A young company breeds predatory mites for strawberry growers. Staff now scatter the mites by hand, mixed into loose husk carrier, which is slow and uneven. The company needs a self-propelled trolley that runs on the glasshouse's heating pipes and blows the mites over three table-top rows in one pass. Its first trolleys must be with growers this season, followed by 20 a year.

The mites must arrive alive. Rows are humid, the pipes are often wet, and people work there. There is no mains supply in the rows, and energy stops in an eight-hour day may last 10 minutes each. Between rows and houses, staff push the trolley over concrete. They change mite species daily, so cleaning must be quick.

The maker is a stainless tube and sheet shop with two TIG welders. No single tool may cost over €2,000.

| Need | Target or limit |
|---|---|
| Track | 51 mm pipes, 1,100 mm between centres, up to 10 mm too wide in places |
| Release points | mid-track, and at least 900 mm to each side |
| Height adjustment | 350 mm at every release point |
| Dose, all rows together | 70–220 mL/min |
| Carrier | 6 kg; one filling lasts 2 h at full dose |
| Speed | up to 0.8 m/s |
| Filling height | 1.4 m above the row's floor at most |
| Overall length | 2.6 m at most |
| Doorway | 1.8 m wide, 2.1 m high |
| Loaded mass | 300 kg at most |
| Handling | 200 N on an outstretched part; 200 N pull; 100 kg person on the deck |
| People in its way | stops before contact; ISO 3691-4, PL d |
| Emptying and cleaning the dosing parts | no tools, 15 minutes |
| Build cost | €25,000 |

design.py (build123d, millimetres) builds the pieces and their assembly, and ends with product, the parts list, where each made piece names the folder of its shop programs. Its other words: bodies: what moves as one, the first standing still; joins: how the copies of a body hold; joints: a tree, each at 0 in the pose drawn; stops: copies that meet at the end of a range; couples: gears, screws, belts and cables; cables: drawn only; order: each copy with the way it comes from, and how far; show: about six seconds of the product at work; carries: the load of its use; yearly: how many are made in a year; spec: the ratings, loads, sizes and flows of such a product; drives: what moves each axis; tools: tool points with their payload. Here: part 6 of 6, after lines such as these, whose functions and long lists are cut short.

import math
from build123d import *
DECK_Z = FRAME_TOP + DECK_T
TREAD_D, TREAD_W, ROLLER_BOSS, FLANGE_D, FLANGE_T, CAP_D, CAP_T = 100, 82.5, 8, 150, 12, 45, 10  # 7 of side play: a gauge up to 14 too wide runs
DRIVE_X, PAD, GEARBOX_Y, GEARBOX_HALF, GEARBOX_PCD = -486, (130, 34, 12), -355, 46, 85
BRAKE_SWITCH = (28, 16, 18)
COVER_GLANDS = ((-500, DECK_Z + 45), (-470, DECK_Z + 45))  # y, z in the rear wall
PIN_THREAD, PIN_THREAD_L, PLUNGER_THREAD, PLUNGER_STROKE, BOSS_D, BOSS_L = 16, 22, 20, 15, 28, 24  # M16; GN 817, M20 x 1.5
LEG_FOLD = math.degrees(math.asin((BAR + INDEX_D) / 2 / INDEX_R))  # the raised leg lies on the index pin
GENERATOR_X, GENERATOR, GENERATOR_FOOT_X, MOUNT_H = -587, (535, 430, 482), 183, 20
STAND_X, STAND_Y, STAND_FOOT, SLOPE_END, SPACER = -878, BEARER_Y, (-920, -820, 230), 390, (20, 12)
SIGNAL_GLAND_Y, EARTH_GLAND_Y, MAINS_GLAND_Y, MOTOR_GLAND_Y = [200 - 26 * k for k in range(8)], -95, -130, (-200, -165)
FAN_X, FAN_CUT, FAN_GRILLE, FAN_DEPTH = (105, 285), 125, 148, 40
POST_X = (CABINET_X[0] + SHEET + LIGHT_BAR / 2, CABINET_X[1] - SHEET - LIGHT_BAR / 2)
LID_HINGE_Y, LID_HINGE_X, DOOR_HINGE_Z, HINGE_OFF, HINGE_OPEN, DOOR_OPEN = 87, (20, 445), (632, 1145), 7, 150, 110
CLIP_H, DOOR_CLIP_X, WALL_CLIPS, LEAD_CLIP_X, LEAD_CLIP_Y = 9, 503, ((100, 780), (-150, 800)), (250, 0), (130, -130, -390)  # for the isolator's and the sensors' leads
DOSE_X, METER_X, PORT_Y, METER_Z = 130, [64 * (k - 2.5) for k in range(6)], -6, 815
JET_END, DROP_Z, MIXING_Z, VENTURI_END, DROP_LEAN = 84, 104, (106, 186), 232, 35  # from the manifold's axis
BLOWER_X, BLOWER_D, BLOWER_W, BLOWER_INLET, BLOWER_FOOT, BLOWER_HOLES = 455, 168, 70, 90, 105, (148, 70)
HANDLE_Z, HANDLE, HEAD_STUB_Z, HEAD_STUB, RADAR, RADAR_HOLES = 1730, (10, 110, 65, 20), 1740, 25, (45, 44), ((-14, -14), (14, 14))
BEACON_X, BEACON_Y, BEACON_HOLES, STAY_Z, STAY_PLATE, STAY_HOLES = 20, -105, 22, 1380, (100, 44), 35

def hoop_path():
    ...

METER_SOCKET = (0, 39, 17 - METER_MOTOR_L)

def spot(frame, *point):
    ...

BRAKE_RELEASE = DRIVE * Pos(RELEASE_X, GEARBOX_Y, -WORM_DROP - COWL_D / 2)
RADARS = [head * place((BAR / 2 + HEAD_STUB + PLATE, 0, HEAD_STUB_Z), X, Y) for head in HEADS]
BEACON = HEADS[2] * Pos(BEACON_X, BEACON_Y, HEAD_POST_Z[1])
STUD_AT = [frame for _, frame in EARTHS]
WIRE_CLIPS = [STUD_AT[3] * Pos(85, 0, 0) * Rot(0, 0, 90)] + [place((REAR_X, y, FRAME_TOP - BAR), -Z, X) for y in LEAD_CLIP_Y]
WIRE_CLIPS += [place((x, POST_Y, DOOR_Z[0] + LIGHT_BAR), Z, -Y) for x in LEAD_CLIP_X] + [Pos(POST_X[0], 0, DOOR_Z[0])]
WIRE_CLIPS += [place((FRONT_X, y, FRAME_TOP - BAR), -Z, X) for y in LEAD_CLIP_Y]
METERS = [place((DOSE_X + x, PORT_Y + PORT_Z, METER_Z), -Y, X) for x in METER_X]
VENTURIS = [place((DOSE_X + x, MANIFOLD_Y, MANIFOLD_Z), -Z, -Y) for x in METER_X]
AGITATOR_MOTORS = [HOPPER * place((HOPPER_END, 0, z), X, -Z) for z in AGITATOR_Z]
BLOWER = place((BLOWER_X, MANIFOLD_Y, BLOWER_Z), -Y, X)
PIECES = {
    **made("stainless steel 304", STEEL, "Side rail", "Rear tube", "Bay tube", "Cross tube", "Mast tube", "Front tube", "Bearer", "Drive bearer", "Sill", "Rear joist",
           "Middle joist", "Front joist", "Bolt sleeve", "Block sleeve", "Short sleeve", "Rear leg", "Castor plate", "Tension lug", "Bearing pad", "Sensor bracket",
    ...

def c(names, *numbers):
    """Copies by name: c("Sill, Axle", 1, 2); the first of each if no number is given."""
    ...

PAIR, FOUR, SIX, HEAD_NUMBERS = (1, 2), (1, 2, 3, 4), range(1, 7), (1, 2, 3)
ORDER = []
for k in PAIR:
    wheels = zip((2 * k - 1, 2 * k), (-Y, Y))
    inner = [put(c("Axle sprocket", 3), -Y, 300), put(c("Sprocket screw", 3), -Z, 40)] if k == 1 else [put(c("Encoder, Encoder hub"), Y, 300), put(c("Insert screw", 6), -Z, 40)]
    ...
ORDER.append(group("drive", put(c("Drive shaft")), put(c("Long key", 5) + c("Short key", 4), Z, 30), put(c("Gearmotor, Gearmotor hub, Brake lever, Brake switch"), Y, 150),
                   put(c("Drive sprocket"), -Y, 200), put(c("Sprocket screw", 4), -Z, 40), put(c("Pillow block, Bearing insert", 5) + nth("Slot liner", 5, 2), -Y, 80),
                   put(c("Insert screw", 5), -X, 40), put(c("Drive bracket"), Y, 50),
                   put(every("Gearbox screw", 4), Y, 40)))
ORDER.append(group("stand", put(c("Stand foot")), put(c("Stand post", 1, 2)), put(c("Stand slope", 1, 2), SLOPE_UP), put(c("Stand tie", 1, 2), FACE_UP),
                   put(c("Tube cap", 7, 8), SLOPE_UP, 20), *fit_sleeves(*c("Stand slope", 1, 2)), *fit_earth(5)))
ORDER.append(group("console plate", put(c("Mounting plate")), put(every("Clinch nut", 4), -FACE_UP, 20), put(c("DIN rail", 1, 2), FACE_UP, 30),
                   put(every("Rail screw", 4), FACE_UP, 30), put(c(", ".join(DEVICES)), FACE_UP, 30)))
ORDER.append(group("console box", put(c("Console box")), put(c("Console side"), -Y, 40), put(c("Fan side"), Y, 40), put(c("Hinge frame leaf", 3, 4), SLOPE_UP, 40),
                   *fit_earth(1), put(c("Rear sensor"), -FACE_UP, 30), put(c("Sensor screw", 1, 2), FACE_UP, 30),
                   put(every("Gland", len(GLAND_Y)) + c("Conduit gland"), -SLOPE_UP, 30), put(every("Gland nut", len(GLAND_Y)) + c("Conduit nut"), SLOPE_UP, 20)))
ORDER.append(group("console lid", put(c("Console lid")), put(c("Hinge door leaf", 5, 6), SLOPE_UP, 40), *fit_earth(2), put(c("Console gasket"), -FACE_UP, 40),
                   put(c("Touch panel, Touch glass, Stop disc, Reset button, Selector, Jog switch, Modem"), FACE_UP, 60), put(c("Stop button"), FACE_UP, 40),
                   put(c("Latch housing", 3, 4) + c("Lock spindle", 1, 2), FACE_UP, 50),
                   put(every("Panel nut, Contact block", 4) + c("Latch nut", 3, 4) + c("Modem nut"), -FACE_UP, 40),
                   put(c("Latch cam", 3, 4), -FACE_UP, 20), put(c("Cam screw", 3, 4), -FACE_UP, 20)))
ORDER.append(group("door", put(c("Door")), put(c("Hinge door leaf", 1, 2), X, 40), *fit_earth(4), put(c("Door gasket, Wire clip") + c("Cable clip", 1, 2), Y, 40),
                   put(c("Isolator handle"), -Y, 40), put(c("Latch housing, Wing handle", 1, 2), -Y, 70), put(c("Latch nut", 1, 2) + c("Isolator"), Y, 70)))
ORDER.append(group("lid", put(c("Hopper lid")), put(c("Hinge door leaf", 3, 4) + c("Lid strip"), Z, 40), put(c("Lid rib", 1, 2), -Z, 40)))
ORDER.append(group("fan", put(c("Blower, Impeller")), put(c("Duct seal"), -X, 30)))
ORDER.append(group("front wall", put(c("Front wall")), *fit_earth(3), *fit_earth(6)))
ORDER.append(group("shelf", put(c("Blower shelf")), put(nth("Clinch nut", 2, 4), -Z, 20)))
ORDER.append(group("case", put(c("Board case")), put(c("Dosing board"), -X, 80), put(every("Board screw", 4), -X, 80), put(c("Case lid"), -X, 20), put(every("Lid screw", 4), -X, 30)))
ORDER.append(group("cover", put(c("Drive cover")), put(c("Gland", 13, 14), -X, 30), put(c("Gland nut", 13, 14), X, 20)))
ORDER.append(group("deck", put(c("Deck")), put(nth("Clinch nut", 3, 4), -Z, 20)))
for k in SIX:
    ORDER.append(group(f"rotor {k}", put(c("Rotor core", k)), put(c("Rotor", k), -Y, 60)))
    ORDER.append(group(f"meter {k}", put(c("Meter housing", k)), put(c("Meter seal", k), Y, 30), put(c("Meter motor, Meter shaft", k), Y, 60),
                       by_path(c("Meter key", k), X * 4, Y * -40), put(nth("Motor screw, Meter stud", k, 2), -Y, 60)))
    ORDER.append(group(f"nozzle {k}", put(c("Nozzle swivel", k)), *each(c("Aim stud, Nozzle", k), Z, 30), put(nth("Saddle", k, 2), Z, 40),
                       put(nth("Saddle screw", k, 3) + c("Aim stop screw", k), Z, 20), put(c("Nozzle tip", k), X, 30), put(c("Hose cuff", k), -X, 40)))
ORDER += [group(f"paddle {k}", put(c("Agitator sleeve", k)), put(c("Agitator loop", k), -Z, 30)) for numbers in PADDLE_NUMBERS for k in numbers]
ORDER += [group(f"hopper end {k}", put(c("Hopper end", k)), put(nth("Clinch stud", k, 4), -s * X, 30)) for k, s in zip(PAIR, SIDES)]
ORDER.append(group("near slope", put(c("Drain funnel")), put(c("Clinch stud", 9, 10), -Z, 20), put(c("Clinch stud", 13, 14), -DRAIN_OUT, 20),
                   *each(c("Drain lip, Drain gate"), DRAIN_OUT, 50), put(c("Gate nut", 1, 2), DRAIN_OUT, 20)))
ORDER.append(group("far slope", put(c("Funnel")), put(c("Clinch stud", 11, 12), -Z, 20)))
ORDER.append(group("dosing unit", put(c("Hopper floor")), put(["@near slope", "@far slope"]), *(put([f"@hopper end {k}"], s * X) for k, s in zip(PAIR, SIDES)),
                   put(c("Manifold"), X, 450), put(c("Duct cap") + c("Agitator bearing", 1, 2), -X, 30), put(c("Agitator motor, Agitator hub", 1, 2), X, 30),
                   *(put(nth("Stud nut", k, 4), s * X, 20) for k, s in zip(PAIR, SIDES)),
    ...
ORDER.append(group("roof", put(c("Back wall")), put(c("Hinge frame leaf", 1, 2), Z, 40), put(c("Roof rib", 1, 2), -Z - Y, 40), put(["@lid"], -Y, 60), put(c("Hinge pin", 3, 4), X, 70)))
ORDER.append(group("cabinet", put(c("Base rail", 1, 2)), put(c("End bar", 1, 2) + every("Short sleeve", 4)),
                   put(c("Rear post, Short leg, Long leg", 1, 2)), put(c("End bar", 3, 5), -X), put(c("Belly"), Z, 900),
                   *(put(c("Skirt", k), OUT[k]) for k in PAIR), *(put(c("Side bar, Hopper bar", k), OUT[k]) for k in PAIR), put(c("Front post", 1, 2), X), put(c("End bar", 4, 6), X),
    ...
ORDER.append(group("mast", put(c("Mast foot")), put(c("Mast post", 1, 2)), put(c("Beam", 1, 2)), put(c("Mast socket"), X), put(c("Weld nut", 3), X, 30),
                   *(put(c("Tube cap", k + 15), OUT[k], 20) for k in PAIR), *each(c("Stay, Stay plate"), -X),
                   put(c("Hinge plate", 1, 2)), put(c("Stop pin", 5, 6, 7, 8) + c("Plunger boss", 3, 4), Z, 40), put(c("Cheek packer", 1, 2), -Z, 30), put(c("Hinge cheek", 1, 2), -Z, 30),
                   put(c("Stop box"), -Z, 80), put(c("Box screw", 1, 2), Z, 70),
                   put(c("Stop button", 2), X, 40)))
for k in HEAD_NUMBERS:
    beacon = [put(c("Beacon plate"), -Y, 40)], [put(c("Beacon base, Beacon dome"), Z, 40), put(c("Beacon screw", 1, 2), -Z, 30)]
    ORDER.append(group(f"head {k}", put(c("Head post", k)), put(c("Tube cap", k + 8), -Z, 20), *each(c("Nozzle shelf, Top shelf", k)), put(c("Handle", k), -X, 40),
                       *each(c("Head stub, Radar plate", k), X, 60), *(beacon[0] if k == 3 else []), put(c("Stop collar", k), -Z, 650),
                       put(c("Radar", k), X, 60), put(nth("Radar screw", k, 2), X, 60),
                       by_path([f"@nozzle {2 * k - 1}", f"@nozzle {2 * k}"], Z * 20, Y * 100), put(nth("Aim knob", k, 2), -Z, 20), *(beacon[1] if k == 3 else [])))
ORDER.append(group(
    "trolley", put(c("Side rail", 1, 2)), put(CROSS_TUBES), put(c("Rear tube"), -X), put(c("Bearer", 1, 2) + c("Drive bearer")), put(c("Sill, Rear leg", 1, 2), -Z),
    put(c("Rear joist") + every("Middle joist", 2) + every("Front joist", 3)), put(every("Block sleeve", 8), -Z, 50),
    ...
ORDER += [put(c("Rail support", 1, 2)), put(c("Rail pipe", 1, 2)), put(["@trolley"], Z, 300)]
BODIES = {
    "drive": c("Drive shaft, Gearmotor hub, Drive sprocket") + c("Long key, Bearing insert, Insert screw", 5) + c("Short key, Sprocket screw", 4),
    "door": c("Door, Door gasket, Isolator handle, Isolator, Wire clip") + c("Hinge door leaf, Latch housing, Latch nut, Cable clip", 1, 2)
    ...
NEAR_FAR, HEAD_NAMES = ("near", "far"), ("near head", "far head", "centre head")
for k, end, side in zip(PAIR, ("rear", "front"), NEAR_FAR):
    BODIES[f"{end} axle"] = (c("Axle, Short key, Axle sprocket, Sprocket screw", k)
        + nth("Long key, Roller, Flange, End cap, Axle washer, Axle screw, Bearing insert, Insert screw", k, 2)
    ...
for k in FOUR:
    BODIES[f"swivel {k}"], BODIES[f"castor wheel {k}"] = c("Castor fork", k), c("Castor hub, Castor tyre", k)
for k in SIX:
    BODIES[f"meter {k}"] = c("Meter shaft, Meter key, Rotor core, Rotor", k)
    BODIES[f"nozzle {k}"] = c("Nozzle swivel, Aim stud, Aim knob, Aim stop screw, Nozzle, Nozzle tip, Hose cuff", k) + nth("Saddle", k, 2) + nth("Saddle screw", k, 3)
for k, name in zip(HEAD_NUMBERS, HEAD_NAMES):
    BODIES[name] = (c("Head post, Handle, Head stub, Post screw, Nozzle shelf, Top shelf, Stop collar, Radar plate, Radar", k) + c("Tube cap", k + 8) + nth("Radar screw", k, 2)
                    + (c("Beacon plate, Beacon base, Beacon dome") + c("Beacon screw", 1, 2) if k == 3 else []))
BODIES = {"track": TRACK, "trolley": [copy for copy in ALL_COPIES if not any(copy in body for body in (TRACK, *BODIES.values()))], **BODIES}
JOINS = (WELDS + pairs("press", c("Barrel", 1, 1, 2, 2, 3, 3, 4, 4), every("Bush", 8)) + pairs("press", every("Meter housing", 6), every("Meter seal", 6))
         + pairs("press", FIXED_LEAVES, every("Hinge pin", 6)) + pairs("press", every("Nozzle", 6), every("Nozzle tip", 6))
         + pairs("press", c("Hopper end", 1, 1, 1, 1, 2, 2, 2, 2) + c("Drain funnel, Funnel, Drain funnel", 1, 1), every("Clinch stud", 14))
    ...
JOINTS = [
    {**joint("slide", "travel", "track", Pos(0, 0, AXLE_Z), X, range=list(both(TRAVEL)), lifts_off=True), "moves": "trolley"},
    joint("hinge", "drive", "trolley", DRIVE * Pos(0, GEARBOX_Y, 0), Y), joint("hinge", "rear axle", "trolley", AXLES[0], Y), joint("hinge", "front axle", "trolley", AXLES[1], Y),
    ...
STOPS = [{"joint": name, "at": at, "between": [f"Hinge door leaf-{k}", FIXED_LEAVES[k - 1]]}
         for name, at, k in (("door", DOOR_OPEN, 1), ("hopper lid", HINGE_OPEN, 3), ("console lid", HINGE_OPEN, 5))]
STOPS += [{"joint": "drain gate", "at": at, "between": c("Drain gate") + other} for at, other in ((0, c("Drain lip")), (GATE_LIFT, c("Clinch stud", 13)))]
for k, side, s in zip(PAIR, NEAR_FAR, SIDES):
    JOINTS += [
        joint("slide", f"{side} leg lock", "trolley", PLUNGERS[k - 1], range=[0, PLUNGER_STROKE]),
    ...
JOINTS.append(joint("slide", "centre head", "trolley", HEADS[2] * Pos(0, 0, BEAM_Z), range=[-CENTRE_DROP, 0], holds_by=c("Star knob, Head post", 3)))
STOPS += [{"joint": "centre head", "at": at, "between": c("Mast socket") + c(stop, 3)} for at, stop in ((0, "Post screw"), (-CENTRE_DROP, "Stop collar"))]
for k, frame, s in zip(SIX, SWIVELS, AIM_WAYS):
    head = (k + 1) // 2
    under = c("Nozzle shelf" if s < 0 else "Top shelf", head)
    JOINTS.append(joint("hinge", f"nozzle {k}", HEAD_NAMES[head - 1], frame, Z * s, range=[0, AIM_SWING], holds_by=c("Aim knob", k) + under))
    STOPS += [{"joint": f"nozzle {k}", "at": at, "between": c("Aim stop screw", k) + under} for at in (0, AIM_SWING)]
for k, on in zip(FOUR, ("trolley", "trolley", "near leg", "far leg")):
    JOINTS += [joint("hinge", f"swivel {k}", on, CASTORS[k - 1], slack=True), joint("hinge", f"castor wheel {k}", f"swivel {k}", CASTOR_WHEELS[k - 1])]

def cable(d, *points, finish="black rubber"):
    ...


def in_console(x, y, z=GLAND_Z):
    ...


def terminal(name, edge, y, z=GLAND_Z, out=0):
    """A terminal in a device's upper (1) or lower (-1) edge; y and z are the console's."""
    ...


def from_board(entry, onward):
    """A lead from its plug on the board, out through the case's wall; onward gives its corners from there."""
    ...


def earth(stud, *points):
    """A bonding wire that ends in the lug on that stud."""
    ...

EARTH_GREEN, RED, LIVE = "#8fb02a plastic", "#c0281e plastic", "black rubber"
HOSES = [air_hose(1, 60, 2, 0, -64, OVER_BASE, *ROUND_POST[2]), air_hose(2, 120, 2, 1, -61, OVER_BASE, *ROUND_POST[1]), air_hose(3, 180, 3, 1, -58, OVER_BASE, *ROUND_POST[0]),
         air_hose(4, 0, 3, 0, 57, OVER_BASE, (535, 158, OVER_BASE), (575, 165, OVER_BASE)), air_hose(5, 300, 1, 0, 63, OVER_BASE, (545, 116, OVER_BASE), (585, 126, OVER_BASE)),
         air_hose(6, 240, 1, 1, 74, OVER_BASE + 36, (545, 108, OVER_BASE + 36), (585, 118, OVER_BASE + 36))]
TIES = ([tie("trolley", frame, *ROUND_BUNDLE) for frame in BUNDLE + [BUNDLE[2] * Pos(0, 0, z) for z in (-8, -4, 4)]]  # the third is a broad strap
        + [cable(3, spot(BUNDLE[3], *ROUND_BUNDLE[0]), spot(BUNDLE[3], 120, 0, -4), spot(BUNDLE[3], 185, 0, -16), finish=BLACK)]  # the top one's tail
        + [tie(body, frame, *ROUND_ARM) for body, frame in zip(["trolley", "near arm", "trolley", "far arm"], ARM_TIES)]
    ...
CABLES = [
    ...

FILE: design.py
    cable(5, "centre head", spot(BEACON, 36, 0, 12), spot(BEACON, 58, 0, 12), spot(RADARS[2], BEACON_Y, 0, 19), spot(RADARS[2], -RADAR[0] / 2 - 13, 0, 19)),
    # Travel motor, and its brake, whose cable has two more pairs: they run from the release's switch, by the terminal box, to the safety relay
    cable(8, terminal("Travel inverter", -1, -140), terminal("Travel inverter", -1, -140, out=27), in_console(183.5, MOTOR_GLAND_Y[0]), in_console(-65, MOTOR_GLAND_Y[0]),
          (-945, -200, 770), (STAND_X + 2, -STAND_Y - 24.5, 725), (STAND_X + 2, -STAND_Y - 24.5, 440), (-915, -245, 385), (-915, *COVER_GLANDS[1]), (-815, *COVER_GLANDS[1]),
          (-750, GEARBOX_Y + 15, 412), (DRIVE_X - 185, GEARBOX_Y + 15, 412)),
    cable(8, in_console(8, MOTOR_GLAND_Y[1]), in_console(-65, MOTOR_GLAND_Y[1]), (-950, -180, 765), (STAND_X - 12, -STAND_Y - 24.5, 715), (STAND_X - 12, -STAND_Y - 24.5, 430),
          (-930, -235, 378), (-930, *COVER_GLANDS[0]), (-790, *COVER_GLANDS[0]), (-720, GEARBOX_Y - 20, 412), (DRIVE_X - 185, GEARBOX_Y - 20, 412)),
    cable(4, in_console(8, MOTOR_GLAND_Y[1] - 2), in_console(30, MOTOR_GLAND_Y[1] - 2), in_console(75, MOTOR_GLAND_Y[1], 102), in_console(180, -128, 102), terminal("Travel inverter", -1, -128, 102)),
    cable(4, in_console(8, MOTOR_GLAND_Y[1] + 2), in_console(28, MOTOR_GLAND_Y[1] + 2), in_console(52, -140, 82), in_console(52, -36, 82), terminal("Safety relay", -1, -36, 82)),
    cable(4, *(spot(BRAKE_RELEASE, *at) for at in ((8 + BRAKE_SWITCH[0], 0, -10), (56, 0, -10), (56, 68, -10), (56, 68, 125), (85, 30, 130))), (DRIVE_X - 185, GEARBOX_Y + 30, 398)),
    # Earth: to the generator's frame and on to the stand, to the console and its lid, from the cabinet to its door
    cable(5, terminal("Terminals", -1, 104, 22), in_console(48, 104, 22), in_console(48, EARTH_GLAND_Y + 30, 22), in_console(28, EARTH_GLAND_Y), in_console(-50, EARTH_GLAND_Y),
          (-915, -115, 790), (GENERATOR_X - 255, -125, 760), (GENERATOR_X - 255, -125, DECK_Z + 384), finish=EARTH_GREEN),
    earth(5, (GENERATOR_X - 255, -145, DECK_Z + 360), (GENERATOR_X - 255, -145, 400), spot(STUD_AT[4], 42, 0, 60)),
    earth(1, terminal("Terminals", 1, 175, 38), in_console(sum(FAN_X) / 2, 175, 38)),
    earth(2, terminal("Terminals", 1, 165), in_console(180, 165), in_console(180, 165, 150), in_console(322, 165, 150), "console lid", in_console(322, -45, 150),
          spot(STUD_AT[1], 42, 0, 49)),
    earth(4, spot(STUD_AT[5], 18, 0, 4), spot(STUD_AT[5], 210, 0, 4), (520, -160, 960), "door", spot(WIRE_CLIPS[0], 0, -85, CLIP_H), spot(WIRE_CLIPS[0], 0, 20, CLIP_H)),
    # Dosing board to meters and agitators
    *(from_board(k, lambda wall: ((wall.X, socket.Y, wall.Z), (400 + 4 * k, socket.Y, 935 - 6 * k), (socket.X, socket.Y, 935 - 6 * k), socket))
      for k, socket in enumerate(spot(meter, *METER_SOCKET) for meter in METERS)),
    *(from_board(k, lambda wall: ((wall.X, 100, wall.Z), spot(motor, 0, 135, 60), spot(motor, 0, 135, 17), spot(motor, 0, 120, 17))) for k, motor in zip((7, 6), AGITATOR_MOTORS)),
]


def working(turns):
    """So many degrees of the drive shaft, with blower, meters and agitators running."""
    return {"drive": turns, "blower": 1440, **{f"meter {k}": 360 for k in SIX}, **{f"agitator {k}": 120 for k in PAIR}}


def setting(drop, aim):
    return {**{head: -drop for head in HEAD_NAMES}, **{f"nozzle {k}": aim for k in SIX}}


product = {
    "name": "Pipe-rail trolley for blowing predatory mites",
    "yearly": 20,
    "pieces": PIECES,
    "bodies": BODIES,
    "joins": JOINS,
    "joints": JOINTS,
    "stops": STOPS,
    "couples": [
        {"follows": "rear axle", "drive": "drive", "between": ["Axle sprocket-3", "Drive sprocket-1"], "belt": "Drive chain-1"},
        {"follows": "front axle", "drive": "rear axle", "between": ["Axle sprocket-2", "Axle sprocket-1"], "belt": "Long chain-1"},
        {"follows": "travel", "drive": "rear axle", "between": ["Rail pipe-1", "Roller-1"], "friction": True, "ratio": math.pi * TREAD_D / 360},
    ],
    "drives": [
        {"joint": "drive", "by": ["Gearmotor-1", "Gearmotor hub-1"], "rated": 16, "peak": 32, "speed": 620, "brake": True},
        {"joint": "blower", "by": ["Blower-1", "Impeller-1"], "rated": 0.55, "peak": 0.9, "speed": 57000},
        *({"joint": f"meter {k}", "by": c("Meter motor, Meter shaft", k), "rated": 3, "peak": 5, "speed": 180} for k in SIX),
        *({"joint": f"agitator {k}", "by": c("Agitator motor, Agitator hub", k), "rated": 5, "peak": 10, "speed": 60} for k in PAIR),
    ],
    "tools": [{"on": "Hopper floor-1", "at": [DOSE_X, 0, 1080], "payload_kg": 6}],
    "carries": [{"on": c("Funnel, Drain funnel"), "newtons": 60}],
    "cables": HOSES + CABLES + TIES,
    "order": ORDER,
    "show": [
        {"move": setting(150, 50), "seconds": 0.8},
        {"move": working(330), "seconds": 2.5, "steady": True},
        {"move": {"drive": 0, **setting(0, 0)}, "seconds": 1.2},
        {"move": {**{f"{side} {limb} lock": PLUNGER_STROKE for side in NEAR_FAR for limb in ("arm", "leg")}, "door latch 1": 90, "door latch 2": 90}, "seconds": 0.3},
        {"move": {"near arm": 60, "far arm": 90, "near leg": LEG_FOLD, "far leg": LEG_FOLD, "hopper lid": HINGE_OPEN, "door": 50}, "seconds": 1.5},
    ],
    "spec": {"grams": 254000,  # 237 kg of trolley, an estimate, and 17 kg of track
             "loads": [{"on": "Arm socket-1", "newtons": 200, "way": [0, 0, -1]},  # a hand on the end of an arm
                       {"on": "Grip hoop-1", "newtons": 200, "way": [-1, 0, 0], "at": [POST_X[0], 0, hoop_path()[2][2]]}],  # and one that pulls the trolley
             "volts": 230, "watts": 1400,
             "flows": [{"of": "air", "bar": 0.035, "in": list(spot(BLOWER, 0, 5, 6 - BLOWER_W / 2)), "out": list(spot(frame, 0, 0, VENTURI_END - 4)), "bore": 13} for frame in VENTURIS[::5]]},
}
